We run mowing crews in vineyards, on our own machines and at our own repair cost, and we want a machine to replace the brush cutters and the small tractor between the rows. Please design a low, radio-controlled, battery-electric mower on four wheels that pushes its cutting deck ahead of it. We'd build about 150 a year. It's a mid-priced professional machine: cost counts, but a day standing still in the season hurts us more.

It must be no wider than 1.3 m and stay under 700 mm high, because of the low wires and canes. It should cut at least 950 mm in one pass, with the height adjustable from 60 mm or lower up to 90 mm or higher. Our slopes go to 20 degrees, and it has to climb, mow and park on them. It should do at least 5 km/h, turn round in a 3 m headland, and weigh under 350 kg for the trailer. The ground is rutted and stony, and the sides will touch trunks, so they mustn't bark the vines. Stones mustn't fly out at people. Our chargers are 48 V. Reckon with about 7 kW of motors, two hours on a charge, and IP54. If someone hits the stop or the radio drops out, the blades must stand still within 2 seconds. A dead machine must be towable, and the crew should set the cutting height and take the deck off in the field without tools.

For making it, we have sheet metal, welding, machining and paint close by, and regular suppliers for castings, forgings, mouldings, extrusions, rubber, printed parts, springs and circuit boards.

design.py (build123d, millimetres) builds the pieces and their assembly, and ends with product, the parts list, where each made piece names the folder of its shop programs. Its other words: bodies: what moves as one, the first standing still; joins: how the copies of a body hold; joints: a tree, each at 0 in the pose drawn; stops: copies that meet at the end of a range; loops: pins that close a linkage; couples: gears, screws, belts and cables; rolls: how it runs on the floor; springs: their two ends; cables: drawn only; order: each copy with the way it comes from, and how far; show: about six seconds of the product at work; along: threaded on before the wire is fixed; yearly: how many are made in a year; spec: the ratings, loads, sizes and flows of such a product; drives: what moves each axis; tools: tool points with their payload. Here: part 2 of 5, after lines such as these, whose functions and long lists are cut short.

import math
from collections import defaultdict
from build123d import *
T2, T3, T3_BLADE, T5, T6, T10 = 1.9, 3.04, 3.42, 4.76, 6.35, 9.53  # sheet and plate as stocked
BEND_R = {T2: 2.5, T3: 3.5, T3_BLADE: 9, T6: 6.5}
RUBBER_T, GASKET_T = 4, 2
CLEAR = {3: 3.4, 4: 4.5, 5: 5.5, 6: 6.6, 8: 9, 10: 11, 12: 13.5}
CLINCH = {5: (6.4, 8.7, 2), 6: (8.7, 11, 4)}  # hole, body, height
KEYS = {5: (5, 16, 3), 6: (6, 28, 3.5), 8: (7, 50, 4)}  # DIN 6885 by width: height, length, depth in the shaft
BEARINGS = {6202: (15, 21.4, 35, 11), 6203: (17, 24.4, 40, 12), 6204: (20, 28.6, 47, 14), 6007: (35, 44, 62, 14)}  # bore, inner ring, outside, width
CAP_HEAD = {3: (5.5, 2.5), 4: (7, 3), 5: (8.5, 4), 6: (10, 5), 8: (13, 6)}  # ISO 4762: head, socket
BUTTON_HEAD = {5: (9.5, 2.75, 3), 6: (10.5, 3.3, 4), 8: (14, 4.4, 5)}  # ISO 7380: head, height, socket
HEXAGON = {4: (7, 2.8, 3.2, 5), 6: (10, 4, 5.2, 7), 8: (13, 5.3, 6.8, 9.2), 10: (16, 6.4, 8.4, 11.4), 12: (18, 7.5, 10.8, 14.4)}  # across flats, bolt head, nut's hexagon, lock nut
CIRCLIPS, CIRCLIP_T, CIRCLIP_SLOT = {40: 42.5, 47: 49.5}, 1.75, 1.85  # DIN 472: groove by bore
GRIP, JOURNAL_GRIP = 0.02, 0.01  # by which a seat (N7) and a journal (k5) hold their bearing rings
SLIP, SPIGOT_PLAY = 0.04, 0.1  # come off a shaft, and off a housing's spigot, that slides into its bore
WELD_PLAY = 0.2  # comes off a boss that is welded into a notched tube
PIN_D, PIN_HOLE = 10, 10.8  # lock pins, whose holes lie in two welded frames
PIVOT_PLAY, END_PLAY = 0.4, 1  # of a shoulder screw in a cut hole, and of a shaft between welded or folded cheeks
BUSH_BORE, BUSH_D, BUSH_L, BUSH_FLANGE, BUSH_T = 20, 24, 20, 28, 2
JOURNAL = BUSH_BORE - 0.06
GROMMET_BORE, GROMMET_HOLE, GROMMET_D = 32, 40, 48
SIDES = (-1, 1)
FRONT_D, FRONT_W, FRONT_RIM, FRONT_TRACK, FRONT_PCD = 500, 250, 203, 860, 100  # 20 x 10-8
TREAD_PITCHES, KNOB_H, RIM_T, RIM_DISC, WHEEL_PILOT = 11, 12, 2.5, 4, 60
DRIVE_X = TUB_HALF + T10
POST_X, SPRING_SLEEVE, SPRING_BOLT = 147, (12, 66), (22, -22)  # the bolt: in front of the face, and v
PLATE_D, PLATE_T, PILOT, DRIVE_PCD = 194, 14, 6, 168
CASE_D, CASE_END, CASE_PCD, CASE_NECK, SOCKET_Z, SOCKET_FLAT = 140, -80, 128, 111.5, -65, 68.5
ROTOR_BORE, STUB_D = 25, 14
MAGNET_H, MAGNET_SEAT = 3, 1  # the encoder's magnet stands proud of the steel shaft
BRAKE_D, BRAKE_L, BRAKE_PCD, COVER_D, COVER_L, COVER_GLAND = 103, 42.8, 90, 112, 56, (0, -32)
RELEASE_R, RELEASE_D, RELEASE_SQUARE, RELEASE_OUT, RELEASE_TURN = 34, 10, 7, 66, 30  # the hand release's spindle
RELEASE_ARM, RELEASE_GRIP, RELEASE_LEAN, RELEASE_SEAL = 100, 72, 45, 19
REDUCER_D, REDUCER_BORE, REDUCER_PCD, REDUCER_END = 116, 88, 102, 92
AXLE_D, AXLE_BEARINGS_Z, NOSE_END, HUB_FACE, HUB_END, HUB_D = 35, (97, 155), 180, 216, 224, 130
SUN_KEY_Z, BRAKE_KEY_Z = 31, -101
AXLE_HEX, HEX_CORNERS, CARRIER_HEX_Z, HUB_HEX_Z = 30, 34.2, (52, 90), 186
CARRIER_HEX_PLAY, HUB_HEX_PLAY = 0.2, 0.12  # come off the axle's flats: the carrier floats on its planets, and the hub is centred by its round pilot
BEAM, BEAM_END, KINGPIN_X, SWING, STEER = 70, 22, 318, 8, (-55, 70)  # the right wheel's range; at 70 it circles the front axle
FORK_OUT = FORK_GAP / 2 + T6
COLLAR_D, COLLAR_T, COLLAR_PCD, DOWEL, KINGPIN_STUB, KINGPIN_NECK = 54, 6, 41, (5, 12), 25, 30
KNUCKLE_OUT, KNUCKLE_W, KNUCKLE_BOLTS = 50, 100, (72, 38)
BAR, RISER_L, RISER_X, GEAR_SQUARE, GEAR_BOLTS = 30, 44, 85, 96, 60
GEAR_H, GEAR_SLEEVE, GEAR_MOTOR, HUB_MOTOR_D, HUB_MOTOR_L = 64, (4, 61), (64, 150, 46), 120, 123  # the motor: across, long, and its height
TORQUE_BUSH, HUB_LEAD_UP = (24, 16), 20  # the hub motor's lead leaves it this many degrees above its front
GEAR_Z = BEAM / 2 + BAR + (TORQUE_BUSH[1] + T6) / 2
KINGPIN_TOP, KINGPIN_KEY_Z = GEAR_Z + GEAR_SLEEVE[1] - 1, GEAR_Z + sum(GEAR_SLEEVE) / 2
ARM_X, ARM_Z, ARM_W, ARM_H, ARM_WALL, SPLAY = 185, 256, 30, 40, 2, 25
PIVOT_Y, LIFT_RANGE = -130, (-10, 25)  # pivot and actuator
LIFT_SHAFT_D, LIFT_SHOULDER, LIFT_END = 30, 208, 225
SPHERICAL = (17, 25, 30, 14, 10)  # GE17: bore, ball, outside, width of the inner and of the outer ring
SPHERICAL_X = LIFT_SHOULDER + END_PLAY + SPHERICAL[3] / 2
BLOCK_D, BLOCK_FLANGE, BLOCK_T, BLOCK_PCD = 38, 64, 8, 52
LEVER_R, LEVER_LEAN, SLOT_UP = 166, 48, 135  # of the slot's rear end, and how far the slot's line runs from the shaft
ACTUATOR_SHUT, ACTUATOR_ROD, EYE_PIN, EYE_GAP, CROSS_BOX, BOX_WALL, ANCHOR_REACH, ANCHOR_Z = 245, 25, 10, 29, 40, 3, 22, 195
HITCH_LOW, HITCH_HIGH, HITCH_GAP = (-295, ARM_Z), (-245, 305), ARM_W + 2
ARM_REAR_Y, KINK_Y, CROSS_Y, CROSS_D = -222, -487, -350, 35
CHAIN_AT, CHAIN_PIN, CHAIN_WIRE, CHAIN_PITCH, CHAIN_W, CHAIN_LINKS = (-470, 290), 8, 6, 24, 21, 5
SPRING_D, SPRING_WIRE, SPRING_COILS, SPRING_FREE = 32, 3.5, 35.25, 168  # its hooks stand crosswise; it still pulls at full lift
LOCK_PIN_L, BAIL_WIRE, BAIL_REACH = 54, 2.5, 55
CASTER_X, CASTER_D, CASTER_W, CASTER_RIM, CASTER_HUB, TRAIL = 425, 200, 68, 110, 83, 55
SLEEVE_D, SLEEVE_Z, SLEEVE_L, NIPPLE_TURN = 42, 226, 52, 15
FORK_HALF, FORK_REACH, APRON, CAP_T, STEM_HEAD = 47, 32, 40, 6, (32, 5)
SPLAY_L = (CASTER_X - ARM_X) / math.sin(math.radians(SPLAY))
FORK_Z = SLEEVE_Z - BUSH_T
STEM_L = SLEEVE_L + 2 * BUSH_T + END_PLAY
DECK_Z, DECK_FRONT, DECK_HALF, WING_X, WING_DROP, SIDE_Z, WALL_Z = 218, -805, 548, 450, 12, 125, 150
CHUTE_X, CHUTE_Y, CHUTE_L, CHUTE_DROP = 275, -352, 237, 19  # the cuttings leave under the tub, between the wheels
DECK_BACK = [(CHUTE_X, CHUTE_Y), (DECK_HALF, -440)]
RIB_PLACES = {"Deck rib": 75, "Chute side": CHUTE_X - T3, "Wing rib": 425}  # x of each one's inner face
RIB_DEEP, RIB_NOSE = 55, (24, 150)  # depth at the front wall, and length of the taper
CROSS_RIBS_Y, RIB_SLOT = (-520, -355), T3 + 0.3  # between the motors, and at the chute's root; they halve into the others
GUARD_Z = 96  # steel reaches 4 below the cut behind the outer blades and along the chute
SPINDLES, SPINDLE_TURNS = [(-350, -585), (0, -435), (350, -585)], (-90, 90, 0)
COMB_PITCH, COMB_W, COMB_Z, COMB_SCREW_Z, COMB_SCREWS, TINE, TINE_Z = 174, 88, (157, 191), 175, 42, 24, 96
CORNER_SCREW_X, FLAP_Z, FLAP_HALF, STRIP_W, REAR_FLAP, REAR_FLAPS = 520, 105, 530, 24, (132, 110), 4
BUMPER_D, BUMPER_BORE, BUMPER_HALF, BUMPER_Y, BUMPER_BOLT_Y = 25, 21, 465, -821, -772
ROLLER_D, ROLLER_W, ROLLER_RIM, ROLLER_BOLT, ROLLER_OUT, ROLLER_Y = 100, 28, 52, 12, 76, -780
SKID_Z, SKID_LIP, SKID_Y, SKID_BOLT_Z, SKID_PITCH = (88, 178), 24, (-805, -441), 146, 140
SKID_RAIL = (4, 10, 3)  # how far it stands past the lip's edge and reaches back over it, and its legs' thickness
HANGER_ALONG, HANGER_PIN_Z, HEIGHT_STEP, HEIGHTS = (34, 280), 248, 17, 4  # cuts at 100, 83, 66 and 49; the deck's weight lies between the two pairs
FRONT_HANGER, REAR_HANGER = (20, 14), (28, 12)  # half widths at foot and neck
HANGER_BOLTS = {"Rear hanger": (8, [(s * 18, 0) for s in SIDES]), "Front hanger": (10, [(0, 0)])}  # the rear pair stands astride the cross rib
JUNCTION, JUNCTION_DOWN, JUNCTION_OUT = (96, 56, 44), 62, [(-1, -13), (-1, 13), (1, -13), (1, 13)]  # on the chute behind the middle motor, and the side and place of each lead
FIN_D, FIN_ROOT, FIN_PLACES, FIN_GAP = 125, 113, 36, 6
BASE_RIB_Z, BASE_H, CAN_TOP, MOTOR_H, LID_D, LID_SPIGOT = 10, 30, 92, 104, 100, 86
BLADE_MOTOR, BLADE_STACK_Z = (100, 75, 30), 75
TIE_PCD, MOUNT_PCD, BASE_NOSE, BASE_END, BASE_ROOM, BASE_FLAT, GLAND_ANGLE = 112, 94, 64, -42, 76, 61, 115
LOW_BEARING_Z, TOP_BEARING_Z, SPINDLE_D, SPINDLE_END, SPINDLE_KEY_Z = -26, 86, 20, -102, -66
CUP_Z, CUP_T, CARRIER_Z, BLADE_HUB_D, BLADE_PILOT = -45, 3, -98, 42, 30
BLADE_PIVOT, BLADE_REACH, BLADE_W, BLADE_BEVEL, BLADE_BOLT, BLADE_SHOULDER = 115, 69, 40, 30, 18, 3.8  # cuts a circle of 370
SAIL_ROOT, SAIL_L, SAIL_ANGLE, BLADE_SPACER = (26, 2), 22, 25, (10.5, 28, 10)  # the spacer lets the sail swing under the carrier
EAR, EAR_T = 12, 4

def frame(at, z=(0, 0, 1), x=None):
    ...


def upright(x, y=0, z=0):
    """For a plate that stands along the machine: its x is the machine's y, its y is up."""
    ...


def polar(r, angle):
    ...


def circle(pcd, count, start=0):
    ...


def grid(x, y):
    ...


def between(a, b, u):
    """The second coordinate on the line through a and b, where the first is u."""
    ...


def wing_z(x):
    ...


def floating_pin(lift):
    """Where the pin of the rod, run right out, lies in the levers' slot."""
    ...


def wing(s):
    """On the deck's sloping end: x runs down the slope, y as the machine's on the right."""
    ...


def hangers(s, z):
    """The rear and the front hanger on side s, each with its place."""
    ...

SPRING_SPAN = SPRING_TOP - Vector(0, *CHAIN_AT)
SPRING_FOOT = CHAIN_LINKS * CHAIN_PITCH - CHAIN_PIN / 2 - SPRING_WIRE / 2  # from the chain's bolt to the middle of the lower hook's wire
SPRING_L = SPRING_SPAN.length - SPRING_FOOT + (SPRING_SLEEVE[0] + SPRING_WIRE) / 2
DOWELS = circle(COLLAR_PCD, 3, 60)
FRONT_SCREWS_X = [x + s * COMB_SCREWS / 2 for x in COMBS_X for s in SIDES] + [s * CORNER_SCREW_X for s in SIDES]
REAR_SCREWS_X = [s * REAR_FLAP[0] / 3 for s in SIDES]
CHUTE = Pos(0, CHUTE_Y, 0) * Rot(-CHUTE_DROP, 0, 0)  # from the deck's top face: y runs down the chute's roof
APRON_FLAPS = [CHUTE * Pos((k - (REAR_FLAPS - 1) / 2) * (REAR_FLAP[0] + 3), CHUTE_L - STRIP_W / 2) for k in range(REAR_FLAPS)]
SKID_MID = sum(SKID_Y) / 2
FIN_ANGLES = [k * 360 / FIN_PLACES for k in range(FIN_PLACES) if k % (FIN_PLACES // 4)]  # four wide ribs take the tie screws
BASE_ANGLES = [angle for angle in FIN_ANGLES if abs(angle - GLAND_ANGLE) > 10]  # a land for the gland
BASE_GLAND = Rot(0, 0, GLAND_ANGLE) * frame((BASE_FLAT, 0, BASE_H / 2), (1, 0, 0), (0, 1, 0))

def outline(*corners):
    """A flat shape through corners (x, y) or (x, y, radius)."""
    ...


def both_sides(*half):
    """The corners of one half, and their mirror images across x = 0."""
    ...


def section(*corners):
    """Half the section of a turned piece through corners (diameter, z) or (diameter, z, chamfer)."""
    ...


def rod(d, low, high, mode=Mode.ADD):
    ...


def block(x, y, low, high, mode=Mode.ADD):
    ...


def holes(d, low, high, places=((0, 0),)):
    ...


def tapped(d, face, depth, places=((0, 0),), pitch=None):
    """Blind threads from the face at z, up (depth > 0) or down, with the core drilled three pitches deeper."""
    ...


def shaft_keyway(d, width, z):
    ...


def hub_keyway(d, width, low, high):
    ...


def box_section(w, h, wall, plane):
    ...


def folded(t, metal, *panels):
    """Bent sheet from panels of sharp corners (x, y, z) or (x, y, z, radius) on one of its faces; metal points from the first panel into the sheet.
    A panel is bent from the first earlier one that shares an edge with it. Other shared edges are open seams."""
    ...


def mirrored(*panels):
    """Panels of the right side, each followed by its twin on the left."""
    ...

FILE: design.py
def make_brake_cover():
    """Stands on z = 0, its open end."""
    with BuildPart() as cover:
        revolve(section((COVER_D - 6, 0, 0.5), (CASE_D, 0, 0.5), (CASE_D, 4, 1), (COVER_D, 4), (COVER_D, COVER_L, 2), (0, COVER_L), (0, COVER_L - 3), (COVER_D - 6, COVER_L - 3, 1)), Axis.Z)
        holes(CLEAR[5], 0, 4, circle(CASE_PCD, 4, 45))
        holes(CLEAR[3], COVER_L - 3, COVER_L, circle(20, 2))
        holes(12.5, COVER_L - 3, COVER_L, [COVER_GLAND])
        holes(RELEASE_SEAL, COVER_L - 3, COVER_L, [(0, RELEASE_R)])
    return cover.part


def make_release_lever():
    """Sits on the square of the brake's release spindle; its grip, along -z, stands behind the portal's side window."""
    w, y = 12, RELEASE_ARM
    with BuildPart() as lever:
        add(folded(T3, (0, 0, -1), both_sides((w, -w, T3, 10), (w, y, T3)), both_sides((w, y, T3), (w, y, T3 - RELEASE_GRIP, 10))))
        block(RELEASE_SQUARE + 0.2, RELEASE_SQUARE + 0.2, 0, T3, Mode.SUBTRACT)
    return lever.part


def make_axle_housing():
    seat, width = BEARINGS[6007][2] - GRIP, BEARINGS[6007][3]
    low, (inner, outer) = REDUCER_END - 2.5, AXLE_BEARINGS_Z
    with BuildPart() as housing:
        revolve(section((seat, low, 0.5), (REDUCER_BORE - SPIGOT_PLAY, low, 0.5), (REDUCER_BORE - SPIGOT_PLAY, REDUCER_END), (REDUCER_D, REDUCER_END, 0.5), (REDUCER_D, REDUCER_END + 12, 1), (80, REDUCER_END + 12, 2),
                        (80, NOSE_END, 2), (seat, NOSE_END, 0.5), (seat, outer), (54, outer), (54, inner + width), (seat, inner + width)), Axis.Z)
        holes(CLEAR[6], REDUCER_END, REDUCER_END + 12, circle(REDUCER_PCD, 6))
    return housing.part


def make_axle():
    (low, collar), top, inner = CARRIER_HEX_Z, HUB_END - 2, AXLE_BEARINGS_Z[0]
    step = AXLE_BEARINGS_Z[1] + BEARINGS[6007][3] + 1
    with BuildPart() as axle:
        revolve(section((0, low), (HEX_CORNERS, low, 1), (HEX_CORNERS, collar), (42, collar, 0.5), (42, inner, 0.5), (AXLE_D + JOURNAL_GRIP, inner), (AXLE_D + JOURNAL_GRIP, step), (AXLE_D - 0.02, step),
                        (AXLE_D - 0.02, HUB_HEX_Z), (HEX_CORNERS, HUB_HEX_Z), (HEX_CORNERS, top, 1), (0, top)), Axis.Z)
        for start, end, play in ((low, collar, CARRIER_HEX_PLAY), (HUB_HEX_Z, top, HUB_HEX_PLAY)):
            with BuildSketch(Plane.XY.offset(start)) as flats:
                Circle(AXLE_D / 2 + 1)
                RegularPolygon((AXLE_HEX - play) / 2, 6, major_radius=False, mode=Mode.SUBTRACT)
            extrude(flats.sketch, end - start, mode=Mode.SUBTRACT)
        tapped(12, top, -24)
    return axle.part


def tube(d, bore, length, edge=0.5):
    with BuildPart() as ring:
        revolve(section((bore, 0, edge), (d, 0, edge), (d, length, edge), (bore, length, edge)), Axis.Z)
    return ring.part


def make_axle_spacer():
    return tube(42, AXLE_D + 0.3, AXLE_BEARINGS_Z[1] - AXLE_BEARINGS_Z[0] - BEARINGS[6007][3])


def make_wheel_hub():
    low = AXLE_BEARINGS_Z[1] + BEARINGS[6007][3]
    with BuildPart() as hub:
        revolve(section((AXLE_D, low, 0.5), (45, low, 0.8), (45, NOSE_END + 3), (62, NOSE_END + 3, 1), (62, HUB_FACE - 12, 2), (HUB_D, HUB_FACE - 12, 1), (HUB_D, HUB_FACE, 1),
                        (WHEEL_PILOT, HUB_FACE), (WHEEL_PILOT, HUB_END, 1), (AXLE_HEX, HUB_END, 0.5), (AXLE_HEX, HUB_HEX_Z + 1, 0.5), (AXLE_D, HUB_HEX_Z + 1)), Axis.Z)
        hexagon(AXLE_HEX, low, HUB_END, Mode.SUBTRACT)
        holes(12, HUB_FACE - 12, HUB_FACE, circle(FRONT_PCD, 4, 45))  # 4 x M12 on 100, the rim's pattern
    return hub.part


# ---- Rear axle
def make_rear_beam():
    """Solid, as on other front-deck carriers: it keeps the steered wheels down when the deck is up."""
    with BuildPart() as beam:
        with BuildSketch(Plane.YZ):
            RectangleRounded(BEAM, BEAM, 5)
        extrude(amount=KINGPIN_X + BEAM_END, both=True)
        holes(BUSH_D, -BEAM, BEAM, [Rot(90, 0, 0), *[Pos(s * KINGPIN_X, 0) for s in SIDES]])
    return beam.part


def collar_pin(*top):
    """A pin through a fork about z = 0, screwed to the fork's upper leg by its collar."""
    with BuildPart() as pin:
        revolve(section((0, -FORK_OUT - 2), (JOURNAL, -FORK_OUT - 2, 1), (JOURNAL, FORK_OUT), (COLLAR_D, FORK_OUT, 0.5), (COLLAR_D, FORK_OUT + COLLAR_T, 0.5), *top), Axis.Z)
        holes(CLEAR[6], FORK_OUT, FORK_OUT + COLLAR_T, circle(COLLAR_PCD, 3))
    return pin.part


def make_swing_pin():
    return collar_pin((0, FORK_OUT + COLLAR_T))


def make_kingpin():
    """The steering gear rides on its stub."""
    shoulder = GEAR_Z + GEAR_SLEEVE[0]
    with BuildPart() as pin:
        add(collar_pin((KINGPIN_NECK, FORK_OUT + COLLAR_T), (KINGPIN_NECK, shoulder, 0.5), (KINGPIN_STUB - 0.02, shoulder), (KINGPIN_STUB - 0.02, KINGPIN_TOP, 1), (0, KINGPIN_TOP)))
        shaft_keyway(KINGPIN_STUB, 8, KINGPIN_KEY_Z)
        tapped(8, KINGPIN_TOP, -17)
        holes(DOWEL[0], FORK_OUT, FORK_OUT + COLLAR_T, DOWELS)  # spring pins carry the steering torque to the knuckle
    return pin.part


def make_knuckle():
    """The kingpin is its z axis, and the hub motor bolts to its +x face."""
    x, w = KNUCKLE_OUT, KNUCKLE_W / 2
    web = [(x, -w, -FORK_OUT), (x, w, -FORK_OUT), (x, w, FORK_OUT), (x, -w, FORK_OUT)]
    legs = [[(x, -w, z), (x, w, z), (x - 26, w, z, 8), (-32, 22, z, 12), (-32, -22, z, 12), (x - 26, -w, z, 8)] for z in (-FORK_OUT, FORK_OUT)]
    with BuildPart() as knuckle:
        add(folded(T6, (-1, 0, 0), web, *legs))
        holes(BUSH_BORE, -FORK_OUT, FORK_OUT)
        holes(6, 0, FORK_OUT, circle(COLLAR_PCD, 3))
        holes(DOWEL[0], 0, FORK_OUT, DOWELS)
        with Locations(upright(x)):
            holes(CLEAR[8], -T6, 0, grid(*KNUCKLE_BOLTS))
    return knuckle.part


def make_riser():
    with BuildPart() as riser:
        block(RISER_L, BAR, 0, BAR)
        tapped(10, BAR, -18)
    return riser.part


def make_gear_plate():
    """The steering gear's torque arm: a rubber bush ties it to the riser, so the gear follows the kingpin."""
    half, tail = GEAR_BOLTS / 2 + 10, RISER_X + 22
    with BuildPart() as plate:
        extrude(outline((half, -half, 10), (half, half, 10), (-half, half, 10), (-tail, 19, 16), (-tail, -19, 16), (-half, -half, 10)), T6)
        holes(KINGPIN_NECK + 10, 0, T6)
        holes(6, 0, T6, grid(GEAR_BOLTS, GEAR_BOLTS))
        holes(TORQUE_BUSH[0], 0, T6, [(-RISER_X, 0)])
    return plate.part


# ---- Lift
def make_lift_shaft():
    with BuildPart() as shaft:
        half = [(0, LIFT_END), (SPHERICAL[0] - SLIP, LIFT_END, 1), (SPHERICAL[0] - SLIP, LIFT_SHOULDER), (LIFT_SHAFT_D, LIFT_SHOULDER, 0.5)]
        revolve(section(*half, *[(c[0], -c[1], *c[2:]) for c in half[::-1]]), Axis.Z)
    return shaft.part


def make_hitch_cheek():
    low, high = [(y - PIVOT_Y, z - ARM_Z) for y, z in (HITCH_LOW, HITCH_HIGH)]
    with BuildPart() as cheek:
        extrude(outline((25, -25, 22), (25, 25, 22), (high[0] + 10, high[1] + 19, 16), (high[0] - 14, high[1] + 19, 14), (low[0] - 18, 10, 14), (low[0] - 18, -18, 14)), T5)
        holes(LIFT_SHAFT_D + 0.4, 0, T5)
        holes(PIN_HOLE, 0, T5, [low, high])
    return cheek.part


def make_lift_lever():
    """The actuator's pin pulls at the rear end of the slot. With the rod run out, the deck floats on casters and springs through its whole range."""
    rear, front = (floating_pin(lift) for lift in LIFT_RANGE)
    with BuildPart() as lever:
        extrude(outline((-34, -28, 24), (20, -28, 24), (rear.X + 16, SLOT_UP - 16, 20), (rear.X + 16, SLOT_UP + 16, 15), (front.X - 16, SLOT_UP + 16, 15)), T5)
        holes(LIFT_SHAFT_D + 0.4, 0, T5)
        with BuildSketch():
            SlotCenterPoint((front + rear) / 2, rear, EYE_PIN + PIVOT_PLAY)
        extrude(amount=T5, mode=Mode.SUBTRACT)
    return lever.part


def make_pivot_block():
    """Holds a spherical bearing, which takes up the lean of the welded tub."""
    d, width = SPHERICAL[2], SPHERICAL[4]
    seat = SPHERICAL_X + width / 2 - DRIVE_X
    low = seat - width - 0.5
    with BuildPart() as bearing:
        revolve(section((d - GRIP, low, 0.5), (BLOCK_D, low, 1), (BLOCK_D, 0), (BLOCK_FLANGE, 0, 0.5), (BLOCK_FLANGE, BLOCK_T, 1), (0, BLOCK_T), (0, low + 18), (26, low + 18), (26, seat), (d - GRIP, seat)), Axis.Z)
        holes(CLEAR[6], 0, BLOCK_T, circle(BLOCK_PCD, 4, 45))
    return bearing.part


def make_relief_spring():
    with BuildPart() as spring:
        rod(SPRING_D, 0, SPRING_L)
        holes(SPRING_D - 2 * SPRING_WIRE, 0, SPRING_L)
        holes(SPRING_SLEEVE[0], -SPRING_D, SPRING_D, [upright(0, 0, SPRING_SPAN.length - SPRING_FOOT)])  # the upper hook's eye
        block(SPRING_D - 2, 1, 0, SPRING_WIRE / 2)  # where the lower hook bears in the chain
    return spring.part


# ---- Push frame and casters
def mitre(s):
    """Cuts away what lies on the -x side of the kink at the origin."""
    split(bisect_by=Plane((0, 0, 0), z_dir=(*polar(1, s * SPLAY / 2), 0)), keep=Keep.TOP)


def make_rear_arm():
    """x runs back from the kink. Turned over, it serves the other side."""
    with BuildPart() as arm:
        extrude(box_section(ARM_W, ARM_H, ARM_WALL, Plane.YZ.offset(-ARM_W)), ARM_REAR_Y - KINK_Y + ARM_W)
        mitre(1)
        holes(PIN_HOLE, -ARM_W, ARM_W, [Pos(HITCH_LOW[0] - KINK_Y, 0, 0) * Rot(90, 0, 0)])
    return arm.part


def splayed_arm(s):
    with BuildPart() as arm:
        extrude(box_section(ARM_W, ARM_H, ARM_WALL, Plane.YZ.offset(-ARM_W)), SPLAY_L - 13 + ARM_W)
        mitre(-s)
        holes(SLEEVE_D, -ARM_H, ARM_H, [(SPLAY_L, 0)])
        holes(PIN_HOLE, -ARM_W, ARM_W, [Pos(along, 0, HANGER_PIN_Z - ARM_Z) * Rot(90, 0, 0) for along in HANGER_ALONG])
    return arm.part


def make_right_arm():
    return splayed_arm(1)


def make_left_arm():
    with BuildPart() as arm:
        mirror(splayed_arm(1), Plane.XZ)
    return arm.part


def make_cross_tube():
    with BuildPart() as cross:
        rod(CROSS_D, ARM_W / 2 - ARM_X, ARM_X - ARM_W / 2)
        holes(CROSS_D - 6, -ARM_X, ARM_X)
        holes(5, 0, CROSS_D, [Rot(90, 0, 0)])  # vent
    return cross.part


def make_hitch_post():
    with BuildPart() as post:
        block(BAR, BAR, 0, HITCH_HIGH[1] - ARM_Z - ARM_H / 2 + BAR / 2)
        holes(PIN_HOLE, -BAR, BAR, [upright(0, 0, HITCH_HIGH[1] - ARM_Z - ARM_H / 2)])
    return post.part


def make_chain_lug():
    foot = ARM_Z - CHAIN_AT[1] - 10
    with BuildPart() as lug:
        extrude(outline((-11, foot, 5), (40, foot, 5), (40, -16, 5), (9, 13, 9), (-11, 13, 9)), T5)
        holes(CHAIN_PIN + PIVOT_PLAY, 0, T5)
    return lug.part


def make_caster_sleeve():
    with BuildPart() as sleeve:
        add(tube(SLEEVE_D - WELD_PLAY, BUSH_D, SLEEVE_L))
        holes(6, 0, SLEEVE_D, [upright(0, 0, SLEEVE_L / 2)])  # for the grease nipple, between the bushes
    return sleeve.part


def make_fork_bridge():
    """The origin lies on the swivel axis, in its top face."""
    w, y = FORK_HALF, FORK_REACH
    with BuildPart() as bridge:
        add(folded(T6, (0, 0, -1), both_sides((w, -y, 0), (w, y + 6, 0, 4)), both_sides((w, -y, 0), (w, -y, -APRON, 2))))
        holes(BUSH_BORE, -T6, 0)
    return bridge.part


def make_fork_cheek():
    front, axle = T6 - FORK_REACH, CASTER_D / 2 - FORK_Z
    with BuildPart() as cheek:
        extrude(outline((front, -T6, BEND_R[T6] + 0.5), (FORK_REACH + 2, -T6), (TRAIL + 22, axle - 17, 15), (TRAIL - 16, axle - 17, 15), (front, -APRON)), T5)
        holes(12.5, 0, T5, [(TRAIL, axle)])
    return cheek.part


def make_caster_stem():
    """Comes up through the bridge, and its head is welded under it."""
    head, low = STEM_HEAD[0], -T6 - STEM_HEAD[1]
    with BuildPart() as stem:
        revolve(section((0, low), (head, low, 0.5), (head, -T6), (JOURNAL, -T6), (JOURNAL, STEM_L, 0.5), (0, STEM_L)), Axis.Z)
        tapped(8, STEM_L, -17)
    return stem.part


def make_caster_cap():
    with BuildPart() as cap:
        revolve(section((8.5, 0), (SLEEVE_D, 0, 0.5), (SLEEVE_D, CAP_T, 1.5), (18, CAP_T), (8.5, CAP_T - 4.75)), Axis.Z)  # seat for ISO 10642 M8
    return cap.part


def make_caster_spindle():
    return tube(JOURNAL, 12.2, 2 * (FORK_HALF - T5))


# ---- Deck; its shell is built with the origin on the top face, over the front axle's middle
def make_deck_top():
    edge = wing_z(DECK_HALF) - DECK_Z
    front, back, knee = (DECK_HALF, DECK_FRONT, edge), (*DECK_BACK[1], edge), (WING_X, between(*DECK_BACK, WING_X), 0)
    fold, mouth = (CHUTE_X, CHUTE_Y, 0), tuple((CHUTE * Pos(CHUTE_X, CHUTE_L)).position)
    with BuildPart() as top:
        add(folded(T3, (0, 0, -1), both_sides((WING_X, DECK_FRONT, 0), knee, fold), both_sides(fold, mouth),
                   *mirrored([(WING_X, DECK_FRONT, 0), front, back, knee], [front, back, (*back[:2], SIDE_Z - DECK_Z, 8), (*front[:2], SIDE_Z - DECK_Z, 8)])))
        with Locations(*SPINDLES):
            holes(BASE_NOSE + 0.5, -T3, 0)
            holes(CLEAR[8], -T3, 0, circle(MOUNT_PCD, 4, 45))
            holes(10, -T3, 0, circle(TIE_PCD, 4))
        for piece, place in hangers(-1, 0) + hangers(1, 0):
            d, spots = HANGER_BOLTS[piece]
            holes(CLEAR[d], -T3, 0, [place * Pos(*spot) for spot in spots])
        holes(CLEAR[10], -T3, 0, [Pos(0, 0, -DECK_Z) * wing(s) * Pos(ROLLER_OUT, 0) for s in SIDES])
        holes(CLEAR[8], -T3, 0, [(0, BUMPER_BOLT_Y)])
        holes(CLEAR[4], -T3, 0, [CHUTE * Pos(s * (JUNCTION[0] + EAR) / 2, JUNCTION_DOWN) for s in SIDES])
        holes(CLEAR[6], -T3, 0, [flap * Pos(x, 0) for flap in APRON_FLAPS for x in REAR_SCREWS_X])
        holes(CLEAR[8], -DECK_HALF, DECK_HALF, [upright(0, SKID_MID + k * SKID_PITCH, SKID_BOLT_Z - DECK_Z) for k in (-1, 0, 1)])
    return top.part


def under_deck(x):
    """Height of the top edge of a wall under the deck at x, from the top face."""
    return wing_z(x) - DECK_Z - T3 / math.cos(math.radians(WING_DROP))


def make_deck_front():
    x, low = DECK_HALF - T3 - 0.3, WALL_Z - DECK_Z
    with BuildPart() as wall:
        extrude(outline(*both_sides((WING_X + 10, low), (x, low - 16), (x, under_deck(x), BEND_R[T3] + 1), (WING_X, under_deck(0)))), T3)
        holes(CLEAR[6], 0, T3, [(x, COMB_SCREW_Z - DECK_Z) for x in FRONT_SCREWS_X])
    return wall.part


def under_chute(down):
    """The point (y, z) under the chute's roof, so far down its slope."""
    return tuple((CHUTE * Pos(0, down, -T3)).position)[1:]


def halving(places, start, end):
    """Slots by which two ribs cross, between these heights."""
    with Locations(*[(place, (start + end) / 2) for place in places]):
        Box(RIB_SLOT, abs(end - start), 2 * T3, mode=Mode.SUBTRACT)


def deck_rib(crossings, *tail):
    """Stands along the deck, under its top: it is shallow over the front flap, and ends through these corners (y, z)."""
    front = DECK_FRONT + T3
    with BuildPart() as rib:
        extrude(outline((front, -T3), (front, -T3 - RIB_NOSE[0]), (front + 25, -T3 - RIB_NOSE[0], 20), (front + RIB_NOSE[1], -T3 - RIB_DEEP, 100), *tail), T3)
        halving(CROSS_RIBS_Y[:crossings], -T3 - RIB_DEEP / 2, -2 * RIB_DEEP)
    return rib.part


def make_deck_rib():  # beside the middle motor
    end, crease = under_chute(CHUTE_L - STRIP_W - 6), (CHUTE_Y - T3 * math.tan(math.radians(CHUTE_DROP / 2)), -T3, BEND_R[T3])
    return deck_rib(2, (CHUTE_Y + 60, -T3 - RIB_DEEP - 10, 100), (end[0], end[1] - 8), end, crease)


def make_wing_rib():  # outside each outer motor
    end = between(*DECK_BACK, RIB_PLACES["Wing rib"] + T3) - T3 - 0.2
    return deck_rib(1, (end, -T3 - RIB_DEEP), (end, -T3))


def make_chute_side():
    """Runs on forward as the rib inside an outer motor."""
    end, low, crease = under_chute(CHUTE_L), GUARD_Z - DECK_Z, (CHUTE_Y - T3 * math.tan(math.radians(CHUTE_DROP / 2)), -T3, BEND_R[T3])
    return deck_rib(1, (CHUTE_Y - 60, -T3 - RIB_DEEP, 20), (CHUTE_Y - 10, low, 6), (end[0], low, 15), end, crease)


def make_cross_rib():
    x, low = DECK_HALF - T3 - 0.3, -T3 - RIB_DEEP
    with BuildPart() as rib:
        extrude(outline(*both_sides((x, low), (x, under_deck(x), BEND_R[T3] + 1), (WING_X, under_deck(0)))), T3)
        halving([s * (place + T3 / 2) for s in SIDES for place in RIB_PLACES.values()], 0, -T3 - RIB_DEEP / 2 - 0.3)
    return rib.part


def make_chute_rib():
    """Joins the two rear walls into one beam. It hangs no lower than the chute's mouth."""
    x = CHUTE_X - T3 - 0.2
    with BuildPart() as rib:
        extrude(outline(*both_sides((x, -T3 - RIB_DEEP - 8), (x, -T3))), T3)
        halving([s * (RIB_PLACES["Deck rib"] + T3 / 2) for s in SIDES], 0, -T3 - RIB_DEEP / 2 - 0.3)
    return rib.part


def make_deck_rear():
    """Closes the deck behind an outer blade, and leads its cuttings in to the chute; x runs outward from the chute's side."""
    skew, end, low = (Vector(DECK_BACK[1]) - Vector(DECK_BACK[0])).normalized().X, DECK_HALF - 8, GUARD_Z - DECK_Z
    top = [((x - CHUTE_X) / skew, under_deck(x)) for x in (end, WING_X)]
    with BuildPart() as wall:
        extrude(outline((1, low), (top[0][0], low, 6), *top, (1, under_deck(0))), T3)
    return wall.part


def strip(t, screws, *foot):
    """A flap or its clamp strip, with the row of screws on y = 0; foot gives the corners of half its lower edge."""
    with BuildPart() as flat:
        extrude(outline(*both_sides(*[(x, y, 4) for x, y in (*foot, (foot[-1][0], STRIP_W / 2))])), t)
        holes(CLEAR[6], 0, t, [(x, 0) for x in screws])
    return flat.part


def make_front_flap():
    return strip(RUBBER_T, FRONT_SCREWS_X, (FLAP_HALF, FLAP_Z - COMB_SCREW_Z))


def make_front_strip():
    """Ends level with the front wall: below it the flap yields to the grass, and is too short to reach the blades."""
    return strip(T3, FRONT_SCREWS_X, (FLAP_HALF, WALL_Z - COMB_SCREW_Z))


def make_rear_flap():
    return strip(RUBBER_T, REAR_SCREWS_X, (REAR_FLAP[0] / 2, -REAR_FLAP[1]))


def make_rear_strip():
    return strip(T3, REAR_SCREWS_X, (REAR_FLAP[0] / 2, -STRIP_W / 2))


def make_guard_comb():
    """Lies with its back on z = 0 and its screws on y = 0."""
    w, (low, top), tip = COMB_W / 2, (z - COMB_SCREW_Z for z in COMB_Z), TINE_Z - COMB_SCREW_Z
    tine = [(w, top, 0), (w, low, 0), (w, low, 9), (w, tip, 9, 4), (w, tip, TINE - 4, 4), (w, low - 10, TINE, 10), (w, top, TINE, 6)]
    with BuildPart() as comb:
        add(folded(T3, (0, 0, 1), both_sides((w, low, 0), (w, top, 0)), *mirrored(tine)))
        holes(CLEAR[6], 0, T3, [(s * COMB_SCREWS / 2, 0) for s in SIDES])
    return comb.part


def make_side_skid():
    """Lies with its back on z = 0 and its bolts on y = 0."""
    half, (low, top) = (SKID_Y[1] - SKID_Y[0]) / 2, (z - SKID_BOLT_Z for z in SKID_Z)
    with BuildPart() as skid:
        add(folded(T3, (0, 0, 1), both_sides((half, low + T3, 0), (half, top, 0)), both_sides((half, top, 0), (half, top, SKID_LIP, 8)), both_sides((half, low + T3, 0), (half, low + T3, -17, 8))))
        holes(CLEAR[8], 0, T3, [(k * SKID_PITCH, 0) for k in (-1, 0, 1)])
    return skid.part


def make_skid_rail():
    """A rubber guard over the edge of the skid's lip, in the skid's own frame. It ends where the lip's corners begin to round."""
    (out, back, leg), edge = SKID_RAIL, SKID_LIP
    half, top = (SKID_Y[1] - SKID_Y[0]) / 2 - 8, SKID_Z[1] - SKID_BOLT_Z
    under = top - T3
    with BuildPart() as rail:
        extrude(Plane.YZ * outline((top, edge), (top, edge - back), (top + leg, edge - back), (top + leg, edge + out, 2), (under - leg, edge + out, 2),
                                   (under - leg, edge - back), (under, edge - back), (under, edge)), half, both=True)
    return rail.part


def make_bumper_tube():
    with BuildPart() as bumper:
        rod(BUMPER_D, -BUMPER_HALF, BUMPER_HALF)
        holes(BUMPER_BORE, -BUMPER_HALF, BUMPER_HALF)
    return bumper.part


def make_bumper_cap():
    with BuildPart() as cap:
        rod(BUMPER_BORE - WELD_PLAY, 0, T3)
    return cap.part


def make_bumper_tab():
    with BuildPart() as tab:
        extrude(outline(*both_sides((34, BUMPER_Y - BUMPER_BOLT_Y - 2, 2), (14, 15, 8))), T3)
        holes(CLEAR[8], 0, T3)
    return tab.part


def make_roller_plate():
    """About the roller's bolt, x down the slope, y rearward."""
    start, front = (BUMPER_HALF - WING_X) / math.cos(math.radians(WING_DROP)) - ROLLER_OUT, BUMPER_Y - ROLLER_Y - 10
    with BuildPart() as plate:
        extrude(outline((start, front), (-20, front, 20), (20, -20, 14), (20, 20, 14), (-20, 20, 14), (start, front + 26)), T3)
        holes(10.2, 0, T3)
    return plate.part


def hanger_cheek(foot, neck):
    """One side of a stirrup round the arm, which runs along x; it stands on the deck at y = 0."""
    pin = HANGER_PIN_Z - DECK_Z
    with BuildPart() as cheek:  # so deep a stirrup is welded to its foot, not folded
        extrude(outline(*both_sides((foot, 0), (foot, pin + 12, 6), (neck, pin + 28, 6), (neck, pin + (HEIGHTS - 1) * HEIGHT_STEP + 12, 9))), T5)
        holes(PIN_HOLE, 0, T5, [(0, pin + k * HEIGHT_STEP) for k in range(HEIGHTS)])
    return cheek.part


def hanger_foot(foot, d, spots):
    with BuildPart() as plate:
        block(2 * foot, HITCH_GAP, 0, T5)
        holes(CLEAR[d], 0, T5, spots)
    return plate.part


def make_front_hanger():
    return hanger_cheek(*FRONT_HANGER)


def make_front_hanger_foot():
    return hanger_foot(FRONT_HANGER[0], *HANGER_BOLTS["Front hanger"])


def make_rear_hanger():
    return hanger_cheek(*REAR_HANGER)


def make_rear_hanger_foot():
    return hanger_foot(REAR_HANGER[0], *HANGER_BOLTS["Rear hanger"])

# ---- Blade motor
def fin_gaps(plane, angles):
    with BuildSketch(plane) as gaps:
        for angle in angles:
            SlotCenterPoint(polar(FIN_D / 2, angle), polar(FIN_ROOT / 2 + FIN_GAP / 2, angle), FIN_GAP)
    return gaps.sketch


def make_spindle_base():
    _, _, seat, width = BEARINGS[6204]
    spigot, top = BLADE_MOTOR[0] - SLIP, BASE_H + 4
    with BuildPart() as base:
        revolve(section((seat, BASE_END, 0.5), (BASE_NOSE, BASE_END, 1), (BASE_NOSE, 0), (FIN_D, 0, 0.5), (FIN_D, BASE_H, 0.5), (spigot, BASE_H), (spigot, top, 0.5), (BASE_ROOM, top, 0.5), (BASE_ROOM, 3),
                        (40, 3), (40, LOW_BEARING_Z + width), (seat, LOW_BEARING_Z + width)), Axis.Z)
        holes(CIRCLIPS[seat], LOW_BEARING_Z - CIRCLIP_SLOT, LOW_BEARING_Z)
        extrude(fin_gaps(Plane.XY.offset(BASE_H), BASE_ANGLES), BASE_RIB_Z - BASE_H, mode=Mode.SUBTRACT)
        tapped(8, 0, 16, circle(MOUNT_PCD, 4, 45))
        holes(CLEAR[5], 0, BASE_H, circle(TIE_PCD, 4))
        with Locations(BASE_GLAND):
            block(40, 2 * BASE_H, 0, 5, Mode.SUBTRACT)
            holes(20, BASE_ROOM / 2 - BASE_FLAT - 3, 0)  # M20 x 1.5
    return base.part


def can_profile():
    """Section of the finned extrusion."""
    with BuildSketch() as fins:
        Circle(FIN_D / 2)
        add(fin_gaps(Plane.XY, FIN_ANGLES), mode=Mode.SUBTRACT)
        Circle(LID_SPIGOT / 2 - 1, mode=Mode.SUBTRACT)
    return fins.sketch


def make_motor_can():
    bore = BLADE_MOTOR[0] + 0.05  # the stator is bonded in
    with BuildPart() as can:
        revolve(section((bore, BASE_H, 0.5), (FIN_D, BASE_H), (FIN_D, CAN_TOP - 12), (LID_D + 2, CAN_TOP), (LID_SPIGOT, CAN_TOP, 0.5), (LID_SPIGOT, BLADE_STACK_Z + 9), (bore - 3, BLADE_STACK_Z + 9),
                        (bore - 3, BLADE_STACK_Z), (bore, BLADE_STACK_Z)), Axis.Z)
        extrude(fin_gaps(Plane.XY, FIN_ANGLES), CAN_TOP, mode=Mode.SUBTRACT)
        tapped(5, BASE_H, 11, circle(TIE_PCD, 4))
    return can.part


def make_motor_lid():
    _, _, seat, width = BEARINGS[6202]
    floor, spigot = TOP_BEARING_Z + width + 1, LID_SPIGOT + 0.09  # the bearing floats, and the spigot is pressed into the can
    with BuildPart() as lid:
        revolve(section((seat, TOP_BEARING_Z, 0.5), (spigot, TOP_BEARING_Z, 0.8), (spigot, CAN_TOP), (LID_D, CAN_TOP), (LID_D, MOTOR_H, 2), (LID_D - 10, MOTOR_H), (LID_D - 12, MOTOR_H - 1),
                        (0, MOTOR_H - 1), (0, floor + 2), (28, floor + 2), (28, floor), (seat, floor)), Axis.Z)
    return lid.part


def make_spindle():
    shoulder, seat, journal = LOW_BEARING_Z + BEARINGS[6204][3], BLADE_STACK_Z - BLADE_MOTOR[2] - 2, BEARINGS[6202][0] + JOURNAL_GRIP
    top = TOP_BEARING_Z + BEARINGS[6202][3]
    with BuildPart() as shaft:
        revolve(section((0, SPINDLE_END), (SPINDLE_D - 0.02, SPINDLE_END, 0.8), (SPINDLE_D - 0.02, LOW_BEARING_Z - 1.5), (SPINDLE_D + JOURNAL_GRIP, LOW_BEARING_Z - 1.5), (SPINDLE_D + JOURNAL_GRIP, shoulder), (28, shoulder), (28, seat), (ROTOR_BORE - SLIP, seat),
                        (ROTOR_BORE - SLIP, BLADE_STACK_Z + 4), (24, BLADE_STACK_Z + 5), (24, TOP_BEARING_Z - 1.5, 0.5), (20, TOP_BEARING_Z - 1.5), (20, TOP_BEARING_Z), (journal, TOP_BEARING_Z), (journal, top, 0.5), (0, top)), Axis.Z)
        shaft_keyway(SPINDLE_D, 6, SPINDLE_KEY_Z)
        tapped(10, SPINDLE_END, 18)
    return shaft.part


def make_seal_sleeve():
    with BuildPart() as sleeve:
        revolve(section((SPINDLE_D + 0.1, CUP_Z, 0.5), (30, CUP_Z, 0.5), (30, LOW_BEARING_Z, 1), (SPINDLE_D + 0.1, LOW_BEARING_Z, 0.5)), Axis.Z)
    return sleeve.part


def make_anti_wrap_cup():
    with BuildPart() as cup:
        revolve(section((SPINDLE_D + 0.2, -CUP_T), (BASE_NOSE + 10, -CUP_T, 2), (BASE_NOSE + 10, 12, 0.5), (BASE_NOSE + 4, 12, 0.5), (BASE_NOSE + 4, 0), (SPINDLE_D + 0.2, 0)), Axis.Z)
    return cup.part


def make_blade_hub():
    """Its pilot ends short, so the spindle's washer clamps the carrier to it."""
    low, top, pilot = CARRIER_Z - T6 + 0.3, CUP_Z - CUP_T, BLADE_PILOT - SLIP
    with BuildPart() as hub:
        revolve(section((SPINDLE_D, low, 0.5), (pilot, low, 0.5), (pilot, CARRIER_Z), (BLADE_HUB_D, CARRIER_Z), (BLADE_HUB_D, top, 1), (SPINDLE_D, top, 0.5)), Axis.Z)
        hub_keyway(SPINDLE_D, 6, low, top)
    return hub.part


def make_blade_carrier():
    # It is balanced on its hub to G 6.3, and takes blades in matched pairs; the balancing cut is not drawn
    with BuildPart() as carrier:
        extrude(outline(*both_sides((25, -32, 40), (BLADE_PIVOT + 20, -20, 16), (BLADE_PIVOT + 20, 20, 16), (25, 32, 40))), T6)
        holes(BLADE_PILOT, 0, T6)
        holes(10.2, 0, T6, circle(2 * BLADE_PIVOT, 2))
    return carrier.part


def make_blade():
    """Swings on its bolt, and runs clockwise from above. Its leading edge is ground; the sail behind lifts the grass and blows the cuttings out."""
    w, (x, y), (back, rise) = BLADE_W / 2, SAIL_ROOT, polar(SAIL_L, SAIL_ANGLE)
    root, run = [(BLADE_REACH, y, 0), (x, y, 0)], T3_BLADE / math.tan(math.radians(BLADE_BEVEL))
    with BuildPart() as blade:
        add(folded(T3_BLADE, (0, 0, 1), [(-w, -w, 0, 14), (BLADE_REACH, -w, 0), *root, (x + y - w, w, 0, 14), (-w, w, 0, 14)], [*root, (x + SAIL_L, y + back, rise, 4), (BLADE_REACH, y + back, rise, 4)]))
        holes(BLADE_BOLT + 0.3, 0, T3_BLADE)
        extrude(Plane.YZ * outline((-w, 0), (run - w, T3_BLADE), (-w, T3_BLADE)), BLADE_REACH, both=True, mode=Mode.SUBTRACT)
    return blade.part


# ---- Standard parts
def hexagon(flats, low, high, mode=Mode.ADD):
    with BuildSketch(Plane.XY.offset(low)) as shape:
        RegularPolygon(flats / 2, 6, major_radius=False)
    extrude(shape.sketch, high - low, mode=mode)


def shank(d, length):
    return (0, -length), (d, -length, 0.6), (d, 0)


def make_cap_screw(d, length):
    head, socket = CAP_HEAD[d]
    with BuildPart() as screw:
        revolve(section(*shank(d, length), (head, 0), (head, d, d / 10), (0, d)), Axis.Z)
        hexagon(socket, 0.45 * d, d, Mode.SUBTRACT)
    return screw.part


def make_button_screw(d, length):
    head, h, socket = BUTTON_HEAD[d]
    with BuildPart() as screw:
        with BuildSketch(Plane.XZ):
            with BuildLine():
                Polyline((head / 2, 0.15 * h), (head / 2, 0), (0, 0), (0, h), (0.2 * head, h))
                RadiusArc((0.2 * head, h), (head / 2, 0.15 * h), 0.6 * head)
            make_face()
        revolve(axis=Axis.Z)
        revolve(section(*shank(d, length), (0, 0)), Axis.Z)
        hexagon(socket, 0.4 * h, h, Mode.SUBTRACT)
    return screw.part


def make_countersunk_screw(d, length):
    with BuildPart() as screw:
        revolve(section(*shank(d, length)[:2], (d, -0.62 * d), (2.24 * d, 0), (0, 0)), Axis.Z)
        hexagon(5, -3.5, 0, Mode.SUBTRACT)
    return screw.part


def make_hex_bolt(d, length):
    flats, h, _, _ = HEXAGON[d]
    with BuildPart() as bolt:
        hexagon(flats, 0, h)
        revolve(section((0, 0), (1.2 * flats, 0), (1.2 * flats, h, 0.1 * flats), (0, h)), Axis.Z, mode=Mode.INTERSECT)
        revolve(section(*shank(d, length), (0, 0)), Axis.Z)
    return bolt.part


def make_lock_nut(d):
    flats, _, h, top = HEXAGON[d]
    with BuildPart() as nut:
        hexagon(flats, 0, h)
        revolve(section((0, h), (flats - 1, h), (flats - 1, top, 1.1), (0, top)), Axis.Z)
        holes(d, 0, top)
    return nut.part


def make_nut(d):
    with BuildPart() as nut:
        hexagon(HEXAGON[d][0], 0, HEXAGON[d][2])
        holes(d, 0, HEXAGON[d][2])
    return nut.part


def make_shoulder_screw(shoulder, length, head, h, socket, d, thread):
    """Its shoulder seats on z = 0, and the thread goes on down."""
    with BuildPart() as screw:
        revolve(section(*shank(d, thread), (shoulder - SLIP, 0), (shoulder - SLIP, length), (head, length), (head, length + h, 1), (0, length + h)), Axis.Z)
        hexagon(socket, length + 0.3 * h, length + h, Mode.SUBTRACT)
    return screw.part


def make_spring_pin(d, length):
    """As it sits in its hole, from z = 0 down."""
    with BuildPart() as pin:
        revolve(section((d - 2, -length), (d, -length, 0.5), (d, 0, 0.5), (d - 2, 0)), Axis.Z)
        with Locations((0, -d / 2)):
            block(0.6, d, -length, 0, Mode.SUBTRACT)
    return pin.part


def make_grommet():
    """The panel's outer face lies on z = 0."""
    bore, hole, d, low = GROMMET_BORE, GROMMET_HOLE, GROMMET_D, -T2 - 2
    with BuildPart() as grommet:
        revolve(section((bore, low, 0.5), (d, low, 1), (d, -T2), (hole, -T2), (hole, 0), (d, 0), (d, 2, 1), (bore, 2, 0.5)), Axis.Z)
    return grommet.part


def make_grease_nipple():
    with BuildPart() as nipple:
        hexagon(7, 0, 3)
        revolve(section(*shank(6, 5.5), (6, 3), (4.9, 4.4), (4.9, 5.8), (6.5, 6.8), (6.5, 7.9), (3.2, 10.5), (0, 10.5)), Axis.Z)
    return nipple.part


def make_tube_plug():
    inside = CROSS_BOX - 2 * BOX_WALL
    with BuildPart() as plug:
        with BuildSketch():
            RectangleRounded(CROSS_BOX, CROSS_BOX, 2 * BOX_WALL)
        extrude(amount=3)
        with BuildSketch():
            RectangleRounded(inside, inside, BOX_WALL)
            RectangleRounded(inside - 4, inside - 4, 1, mode=Mode.SUBTRACT)
        extrude(amount=-14)
    return plug.part


def make_torque_bush():
    """Rubber between two steel sleeves; the inner one stands on z = 0."""
    d, h = TORQUE_BUSH
    with BuildPart() as bush:
        revolve(section((10.2, 0), (16, 0), (16, 3), (d + 0.04, 3, 0.5), (d + 0.04, h - 3, 0.5), (16, h - 3), (16, h), (10.2, h)), Axis.Z)
    return bush.part


def make_spherical_inner():
    bore, ball, _, width, _ = SPHERICAL
    with BuildPart() as ring:
        Sphere(ball / 2)
        rod(ball + 1, -width / 2, width / 2, Mode.INTERSECT)
        holes(bore, -width, width)
    return ring.part


def make_spherical_outer():
    _, ball, d, _, width = SPHERICAL
    with BuildPart() as ring:
        revolve(section((0, -width / 2), (d, -width / 2, 0.3), (d, width / 2, 0.3), (0, width / 2)), Axis.Z)
        Sphere(ball / 2 + 0.05, mode=Mode.SUBTRACT)
    return ring.part


def make_clinch_nut(d):
    hole, body, h = CLINCH[d]
    with BuildPart() as nut:
        revolve(section((d, -0.9), (hole, -0.9), (hole, 0), (body, 0), (body, h), (d, h)), Axis.Z)
    return nut.part


def make_ring(bore, d, h):
    """A washer or a spacer."""
    with BuildPart() as ring:
        rod(d, 0, h)
        holes(bore, 0, h)
    return ring.part


def make_key(width):
    h, length, _ = KEYS[width]
    with BuildPart() as key:
        with BuildSketch():
            SlotOverall(length, width)
        extrude(amount=h)
    return key.part


def make_inner_ring(number):
    bore, ring, _, width = BEARINGS[number]
    return tube(ring, bore, width, 0.3)


def make_outer_ring(number):
    _, ring, d, width = BEARINGS[number]
    return tube(d, ring + 0.5, width, 0.3)


def make_bush():
    """The back of its flange lies on z = 0, and it reaches down into its bore."""
    low, d = BUSH_T - BUSH_L, BUSH_D + 0.04  # s7, for an H7 bore
    with BuildPart() as bush:
        revolve(section((BUSH_BORE, low, 0.3), (d, low, 0.5), (d, 0), (BUSH_FLANGE, 0), (BUSH_FLANGE, BUSH_T), (BUSH_BORE, BUSH_T, 0.5)), Axis.Z)
    return bush.part


def make_seal(shaft, d, w):
    """The air side lies on z = 0."""
    with BuildPart() as seal:
        revolve(section((shaft + 3, 0), (d, 0, 0.5), (d, w, 0.5), (d - 3.5, w), (d - 3.5, 2), (shaft + 4.5, 2), (shaft + 4.5, w - 0.5), (shaft + 3, w - 0.5), (shaft, 0.72 * w), (shaft + 3, 2)), Axis.Z)
    return seal.part


def make_circlip(bore):
    with BuildPart() as clip:
        rod(CIRCLIPS[bore], 0, CIRCLIP_T)
        holes(bore - 4.5, 0, CIRCLIP_T, [(0, -0.9)])
        with Locations((0, 2.5 - bore / 2)):
            block(16, 4, 0, CIRCLIP_T)
            block(6, 10, 0, CIRCLIP_T, Mode.SUBTRACT)
            holes(2.5, 0, CIRCLIP_T, [(s * 5.5, 0) for s in SIDES])
    return clip.part


def make_magnet():
    with BuildPart() as magnet:
        rod(6, 0, MAGNET_H)
    return magnet.part


def make_gland(d):
    with BuildPart() as gland:
        hexagon(d + 4, 0, 3.5)
        revolve(section((0, -8), (d, -8, 0.6), (d, 0), (d - 1, 0), (d - 1, 6), (d + 5, 6), (d + 5, 25, 3), (0, 25)), Axis.Z)
        holes(d - 5, -8, 25)
    return gland.part


def make_gland_nut(d):
    with BuildPart() as nut:
        hexagon(d + 5, 0, 4.5)
        holes(d, 0, 4.5)
    return nut.part


def make_star_knob():
    with BuildPart() as knob:
        revolve(section(*shank(5, 10), (12, 0), (12, 6), (20, 6, 1), (20, 14, 2.5), (0, 14)), Axis.Z)
        holes(5, 6, 14, circle(23, 7))
    return knob.part


def make_lock_pin():
    with BuildPart() as pin:
        revolve(section((0, -LOCK_PIN_L), (PIN_D, -LOCK_PIN_L, 2), (PIN_D, 0), (16, 0), (16, 10, 1.5), (0, 10)), Axis.Z)
        holes(BAIL_WIRE, 0, 8, [upright(0, 0, 5)])
    return pin.part


def make_pin_bail():
    """Springs from the pin's head, along +x, round to an eye over its tip."""
    head, tip, eye = 5, 8 - LOCK_PIN_L, (PIN_D + BAIL_WIRE) / 2 + 0.1
    straight = BAIL_REACH - (head - tip) / 2
    with BuildPart() as bail:
        with BuildLine(Plane.XZ):
            Line((0, head), (straight, head))
            ThreePointArc((straight, head), (BAIL_REACH, (head + tip) / 2), (straight, tip))
            Line((straight, tip), (eye + 1, tip))
        with BuildSketch(Plane.YZ):
            with Locations((0, head)):
                Circle(BAIL_WIRE / 2)
        sweep()
        revolve(section((2 * eye - BAIL_WIRE, tip - 1.5, 0.7), (2 * eye + BAIL_WIRE + 1, tip - 1.5, 0.7), (2 * eye + BAIL_WIRE + 1, tip + 1.5, 0.7), (2 * eye - BAIL_WIRE, tip + 1.5, 0.7)), Axis.Z)
    return bail.part


def make_chain():
    """Taut along z, from a pin along x through its first link."""
    r = (CHAIN_W - CHAIN_WIRE) / 2
    with BuildPart() as link:
        with BuildLine(Plane.YZ):
            side = (CHAIN_PITCH + CHAIN_WIRE) / 2 - r
            Line((-r, 0), (-r, side))
            ThreePointArc((-r, side), (0, side + r), (r, side))
            Line((r, side), (r, -side))
            ThreePointArc((r, -side), (0, -side - r), (-r, -side))
            Line((-r, -side), (-r, 0))
        with BuildSketch():
            with Locations((0, -r)):
                Circle(CHAIN_WIRE / 2)
        sweep()
    return Part([Location((0, 0, (CHAIN_PITCH - CHAIN_PIN) / 2 + k * (CHAIN_PITCH - 0.01)), (0, 0, 90 * k)) * link.part.solid() for k in range(CHAIN_LINKS)])


# ---- Wheels, as sold; z is the axle, outward from the middle of the tread
def tyre_section(*half):
    """From the bead to the crown, through (radius, distance from the middle) or (radius, distance, fillet)."""
    return Plane.XZ * outline(*half, *[(c[0], -c[1], *c[2:]) for c in half[::-1] if c[1]])


def make_tyre(d, w, rim):
    """Each pitch has a long and a short knob on the crown, a split and a whole one to each side of it, and four on the shoulders."""
    r, across, along, step = d / 2, w / FRONT_W, d / FRONT_D, 360 / TREAD_PITCHES
    crown, bead, belly, toe = r - KNOB_H * along, rim / 2, rim / 2 + (d - rim) / 6, math.asin(18 * along / r)
    plain = lambda a, b: [(5 - a, -b), (a - 5, -b), (a, 5 - b), (a, b - 5), (a - 5, b), (5 - a, b), (-a, b - 5), (-a, 5 - b)]
    hooked = [(-37, -14), (-33, -18), (-22, -18), (-17, -11), (33, -11), (37, -7), (37, 14), (33, 18), (22, 18), (17, 11), (-33, 11), (-37, 7)]
    knobs = [(0, 0, 0, hooked), (0, 0.5, 0, plain(18, 15))]  # place across, place in the pitch, lean, outline
    for s in SIDES:
        knobs += [(s * 51, s * 0.25, s * 8, plain(11, 16)), (s * 77, s * 0.25, s * 8, plain(11, 16)), (s * 64, -s * 0.25, s * 8, plain(21, 14))]
    shoulder = [(-0.25, 0.47), (-0.24, 0.5), (-0.14, 0.5), (-0.075, 0.455), (-0.045, 0.385), (-0.115, 0.37)]  # under the crown and from the middle, in widths
    with BuildPart() as pitch:
        for offset, turn, lean, corners in knobs:
            top = Rot(0, 0, turn * step) * Pos(0, max(abs(offset) - 36, 0) * across * math.tan(math.radians(abs(lean))) - r * math.cos(toe), offset * across) * Rot(-lean, 0, 0) * frame((0, 0, 0), (0, 1, 0), (0, 0, 1))
            extrude(top * outline(*[(x * across, y * along) for x, y in corners]), 1.4 * KNOB_H * along, dir=top.z_axis.direction)
        for s, turn, half in ((s, turn, half) for s in SIDES for turn, half in ((0, 17), (0.5, 14))):
            extrude(Rot(0, 0, turn * step - 90) * Plane.XZ.location * outline(*[(r + a * w, s * b * w) for a, b in shoulder]), half * along, both=True)
    with BuildPart() as tyre:
        revolve(tyre_section((bead, 0.4 * w), (belly, 0.48 * w, w / 5), (crown - 0.05 * w, 0.48 * w, 0.14 * w), (crown, 0.16 * w, w / 2)), Axis.Z)
        with PolarLocations(0, TREAD_PITCHES, math.degrees(toe)):
            add(pitch.part)
        revolve(tyre_section((bead - 1, 0.37 * w), (belly, 0.44 * w), (crown - 0.18 * w, 0.44 * w), (crown - 0.085 * w, 0.36 * w), (crown - 0.04 * w, 0.16 * w)), Axis.Z, mode=Mode.SUBTRACT)
    return tyre.part


def make_rim(w, rim, pcd, face):
    bead, inside = 0.4 * w, rim - 2 * RIM_T
    half = [(rim, bead), (rim + 24, bead + 9), (rim + 24, bead + 9 + RIM_T), (inside, bead + RIM_T)]
    with BuildPart() as wheel:
        revolve(section(*half, *[(d, -z) for d, z in half[::-1]]), Axis.Z)
        rod(rim - RIM_T, face, face + RIM_DISC)
        holes(WHEEL_PILOT + 0.3, face, face + RIM_DISC)
        holes(CLEAR[12], face, face + RIM_DISC, circle(pcd, 4, 45))
    return wheel.part


def make_solid_tyre(d, w, bore, edge, groove=0):
    with BuildPart() as tyre:
        revolve(Plane.XZ * outline((bore / 2, -w / 2), (d / 2, -w / 2, edge), (d / 2, w / 2, edge), (bore / 2, w / 2)), Axis.Z)
        if groove:
            revolve(section((d - 2 * groove, 0), (d + 1, -groove), (d + 1, groove)), Axis.Z, mode=Mode.SUBTRACT)
    return tyre.part


def make_wheel_centre(d, w, bore, hub):
    half = [(bore, hub / 2), (bore + 14, hub / 2, 1), (bore + 16, w / 6), (d - 10, w / 6), (d - 5, w / 2), (d, w / 2)]
    with BuildPart() as centre:
        revolve(section(*half, *[(c[0], -c[1], *c[2:]) for c in half[::-1]]), Axis.Z)
    return centre.part


# ---- Motors and gearing, as sold
def slots(motor, mode):
    d, bore, stack = motor
    with PolarLocations((d + bore) / 4 - 1, 12):
        block((d - bore) / 2 - 6, 11, -stack, 0, mode)


def make_stator(motor):
    """The stack's upper face, which seats on a shoulder, lies on z = 0."""
    with BuildPart() as stack:
        revolve(section((motor[1], -motor[2]), (motor[0], -motor[2], 0.5), (motor[0], 0, 0.5), (motor[1], 0)), Axis.Z)
        slots(motor, Mode.SUBTRACT)
    return stack.part


def make_windings(motor):
    """The deeper end holds the Hall sensors and the thermistor."""
    d, bore, stack = motor
    with BuildPart() as coils:
        for low, high in ((0, 6.5), (-stack - 9, -stack)):
            revolve(section((bore + 1, low, 1), (d - 6, low, 1), (d - 6, high, 1), (bore + 1, high, 1)), Axis.Z)
        slots(motor, Mode.ADD)
    return coils.part


def make_rotor(motor):
    _, bore, stack = motor
    with BuildPart() as rotor:
        revolve(section((ROTOR_BORE, -stack - 2, 0.5), (38, -stack - 2), (38, -stack + 8), (bore - 18, -stack + 8), (bore - 18, -stack - 2), (bore - 1.2, -stack - 2), (bore - 1.2, 2),
                        (bore - 18, 2), (bore - 18, -8), (38, -8), (38, 2), (ROTOR_BORE, 2, 0.5)), Axis.Z)
    return rotor.part


def make_brake():
    """Stands on three sleeves on the friction face, z = 0."""
    with BuildPart() as brake:
        revolve(section((36, 8.7), (BRAKE_D, 8.7), (BRAKE_D, 14.5), (BRAKE_D - 3, 14.5), (BRAKE_D - 3, 15.2), (BRAKE_D, 15.2), (BRAKE_D, BRAKE_L, 1), (36, BRAKE_L)), Axis.Z)
        with Locations(*circle(BRAKE_PCD, 3)):
            rod(10, 0, 8.7)
            holes(CLEAR[5], 0, BRAKE_L)
        with Locations((0, -RELEASE_R)):
            holes(RELEASE_D + 0.1, 20, BRAKE_L)
            holes(RELEASE_D + 4.2, 20, 24.2)
            with Locations(*[polar(10, s * (RELEASE_TURN + math.degrees(math.asin(0.4))) - 90) for s in SIDES]):
                rod(4, BRAKE_L, BRAKE_L + 4)  # the release's stops
    return brake.part


def make_brake_release():
    """A cam spindle in the brake's back. Turned either way it lifts the armature, and stays in a detent."""
    with BuildPart() as spindle:
        revolve(section((0, 20.1), (RELEASE_D + 4, 20.1), (RELEASE_D + 4, 24.1), (RELEASE_D, 24.1), (RELEASE_D, RELEASE_OUT), (0, RELEASE_OUT)), Axis.Z)
        with Locations((0, -6.5)):
            block(4, 13, BRAKE_L + 0.5, BRAKE_L + 4)
        with Locations(Rot(0, 0, RELEASE_LEAN)):
            block(RELEASE_SQUARE, RELEASE_SQUARE, RELEASE_OUT, RELEASE_OUT + T3 - 0.3)
        holes(5, RELEASE_OUT - 8, RELEASE_OUT + T3)
    return spindle.part


def make_brake_disc():
    with BuildPart() as disc:
        revolve(section((STUB_D, 0, 0.5), (26, 0), (26, 0.2), (77, 0.2), (77, 8.5), (26, 8.5), (26, 20, 1), (STUB_D, 20)), Axis.Z)
        hub_keyway(STUB_D, 5, 0, 20)
    return disc.part


def make_encoder():
    with BuildPart() as encoder:
        rod(28, 0, 10.5)
        holes(3, 0, 8, circle(20, 2))
    return encoder.part


def make_ring_gear():
    with BuildPart() as ring:
        revolve(section((REDUCER_BORE, PLATE_T, 0.5), (REDUCER_D, PLATE_T, 0.5), (REDUCER_D, REDUCER_END, 0.5), (REDUCER_BORE, REDUCER_END, 0.5)), Axis.Z)
        holes(CLEAR[6], PLATE_T, REDUCER_END, circle(REDUCER_PCD, 6))
    return ring.part


def make_sun_gear():
    low, top = PLATE_T + 4, SUN_KEY_Z + 13
    with BuildPart() as sun:
        revolve(section((STUB_D, low, 0.5), (26, low, 0.5), (26, top, 0.5), (STUB_D, top)), Axis.Z)
        hub_keyway(STUB_D, 5, low, top)
    return sun.part


def make_planet_carrier():
    low, (floor, top) = SUN_KEY_Z + 13.5, CARRIER_HEX_Z
    with BuildPart() as carrier:
        revolve(section((0, low), (REDUCER_BORE - 1, low, 1), (REDUCER_BORE - 1, top - 2, 1), (50, top - 2), (50, top), (0, top)), Axis.Z)
        hexagon(AXLE_HEX, floor, top, Mode.SUBTRACT)
        with Locations(*circle(57, 3)):
            rod(30, PLATE_T + 6, low - 2)
            rod(12, low - 2, low)
    return carrier.part
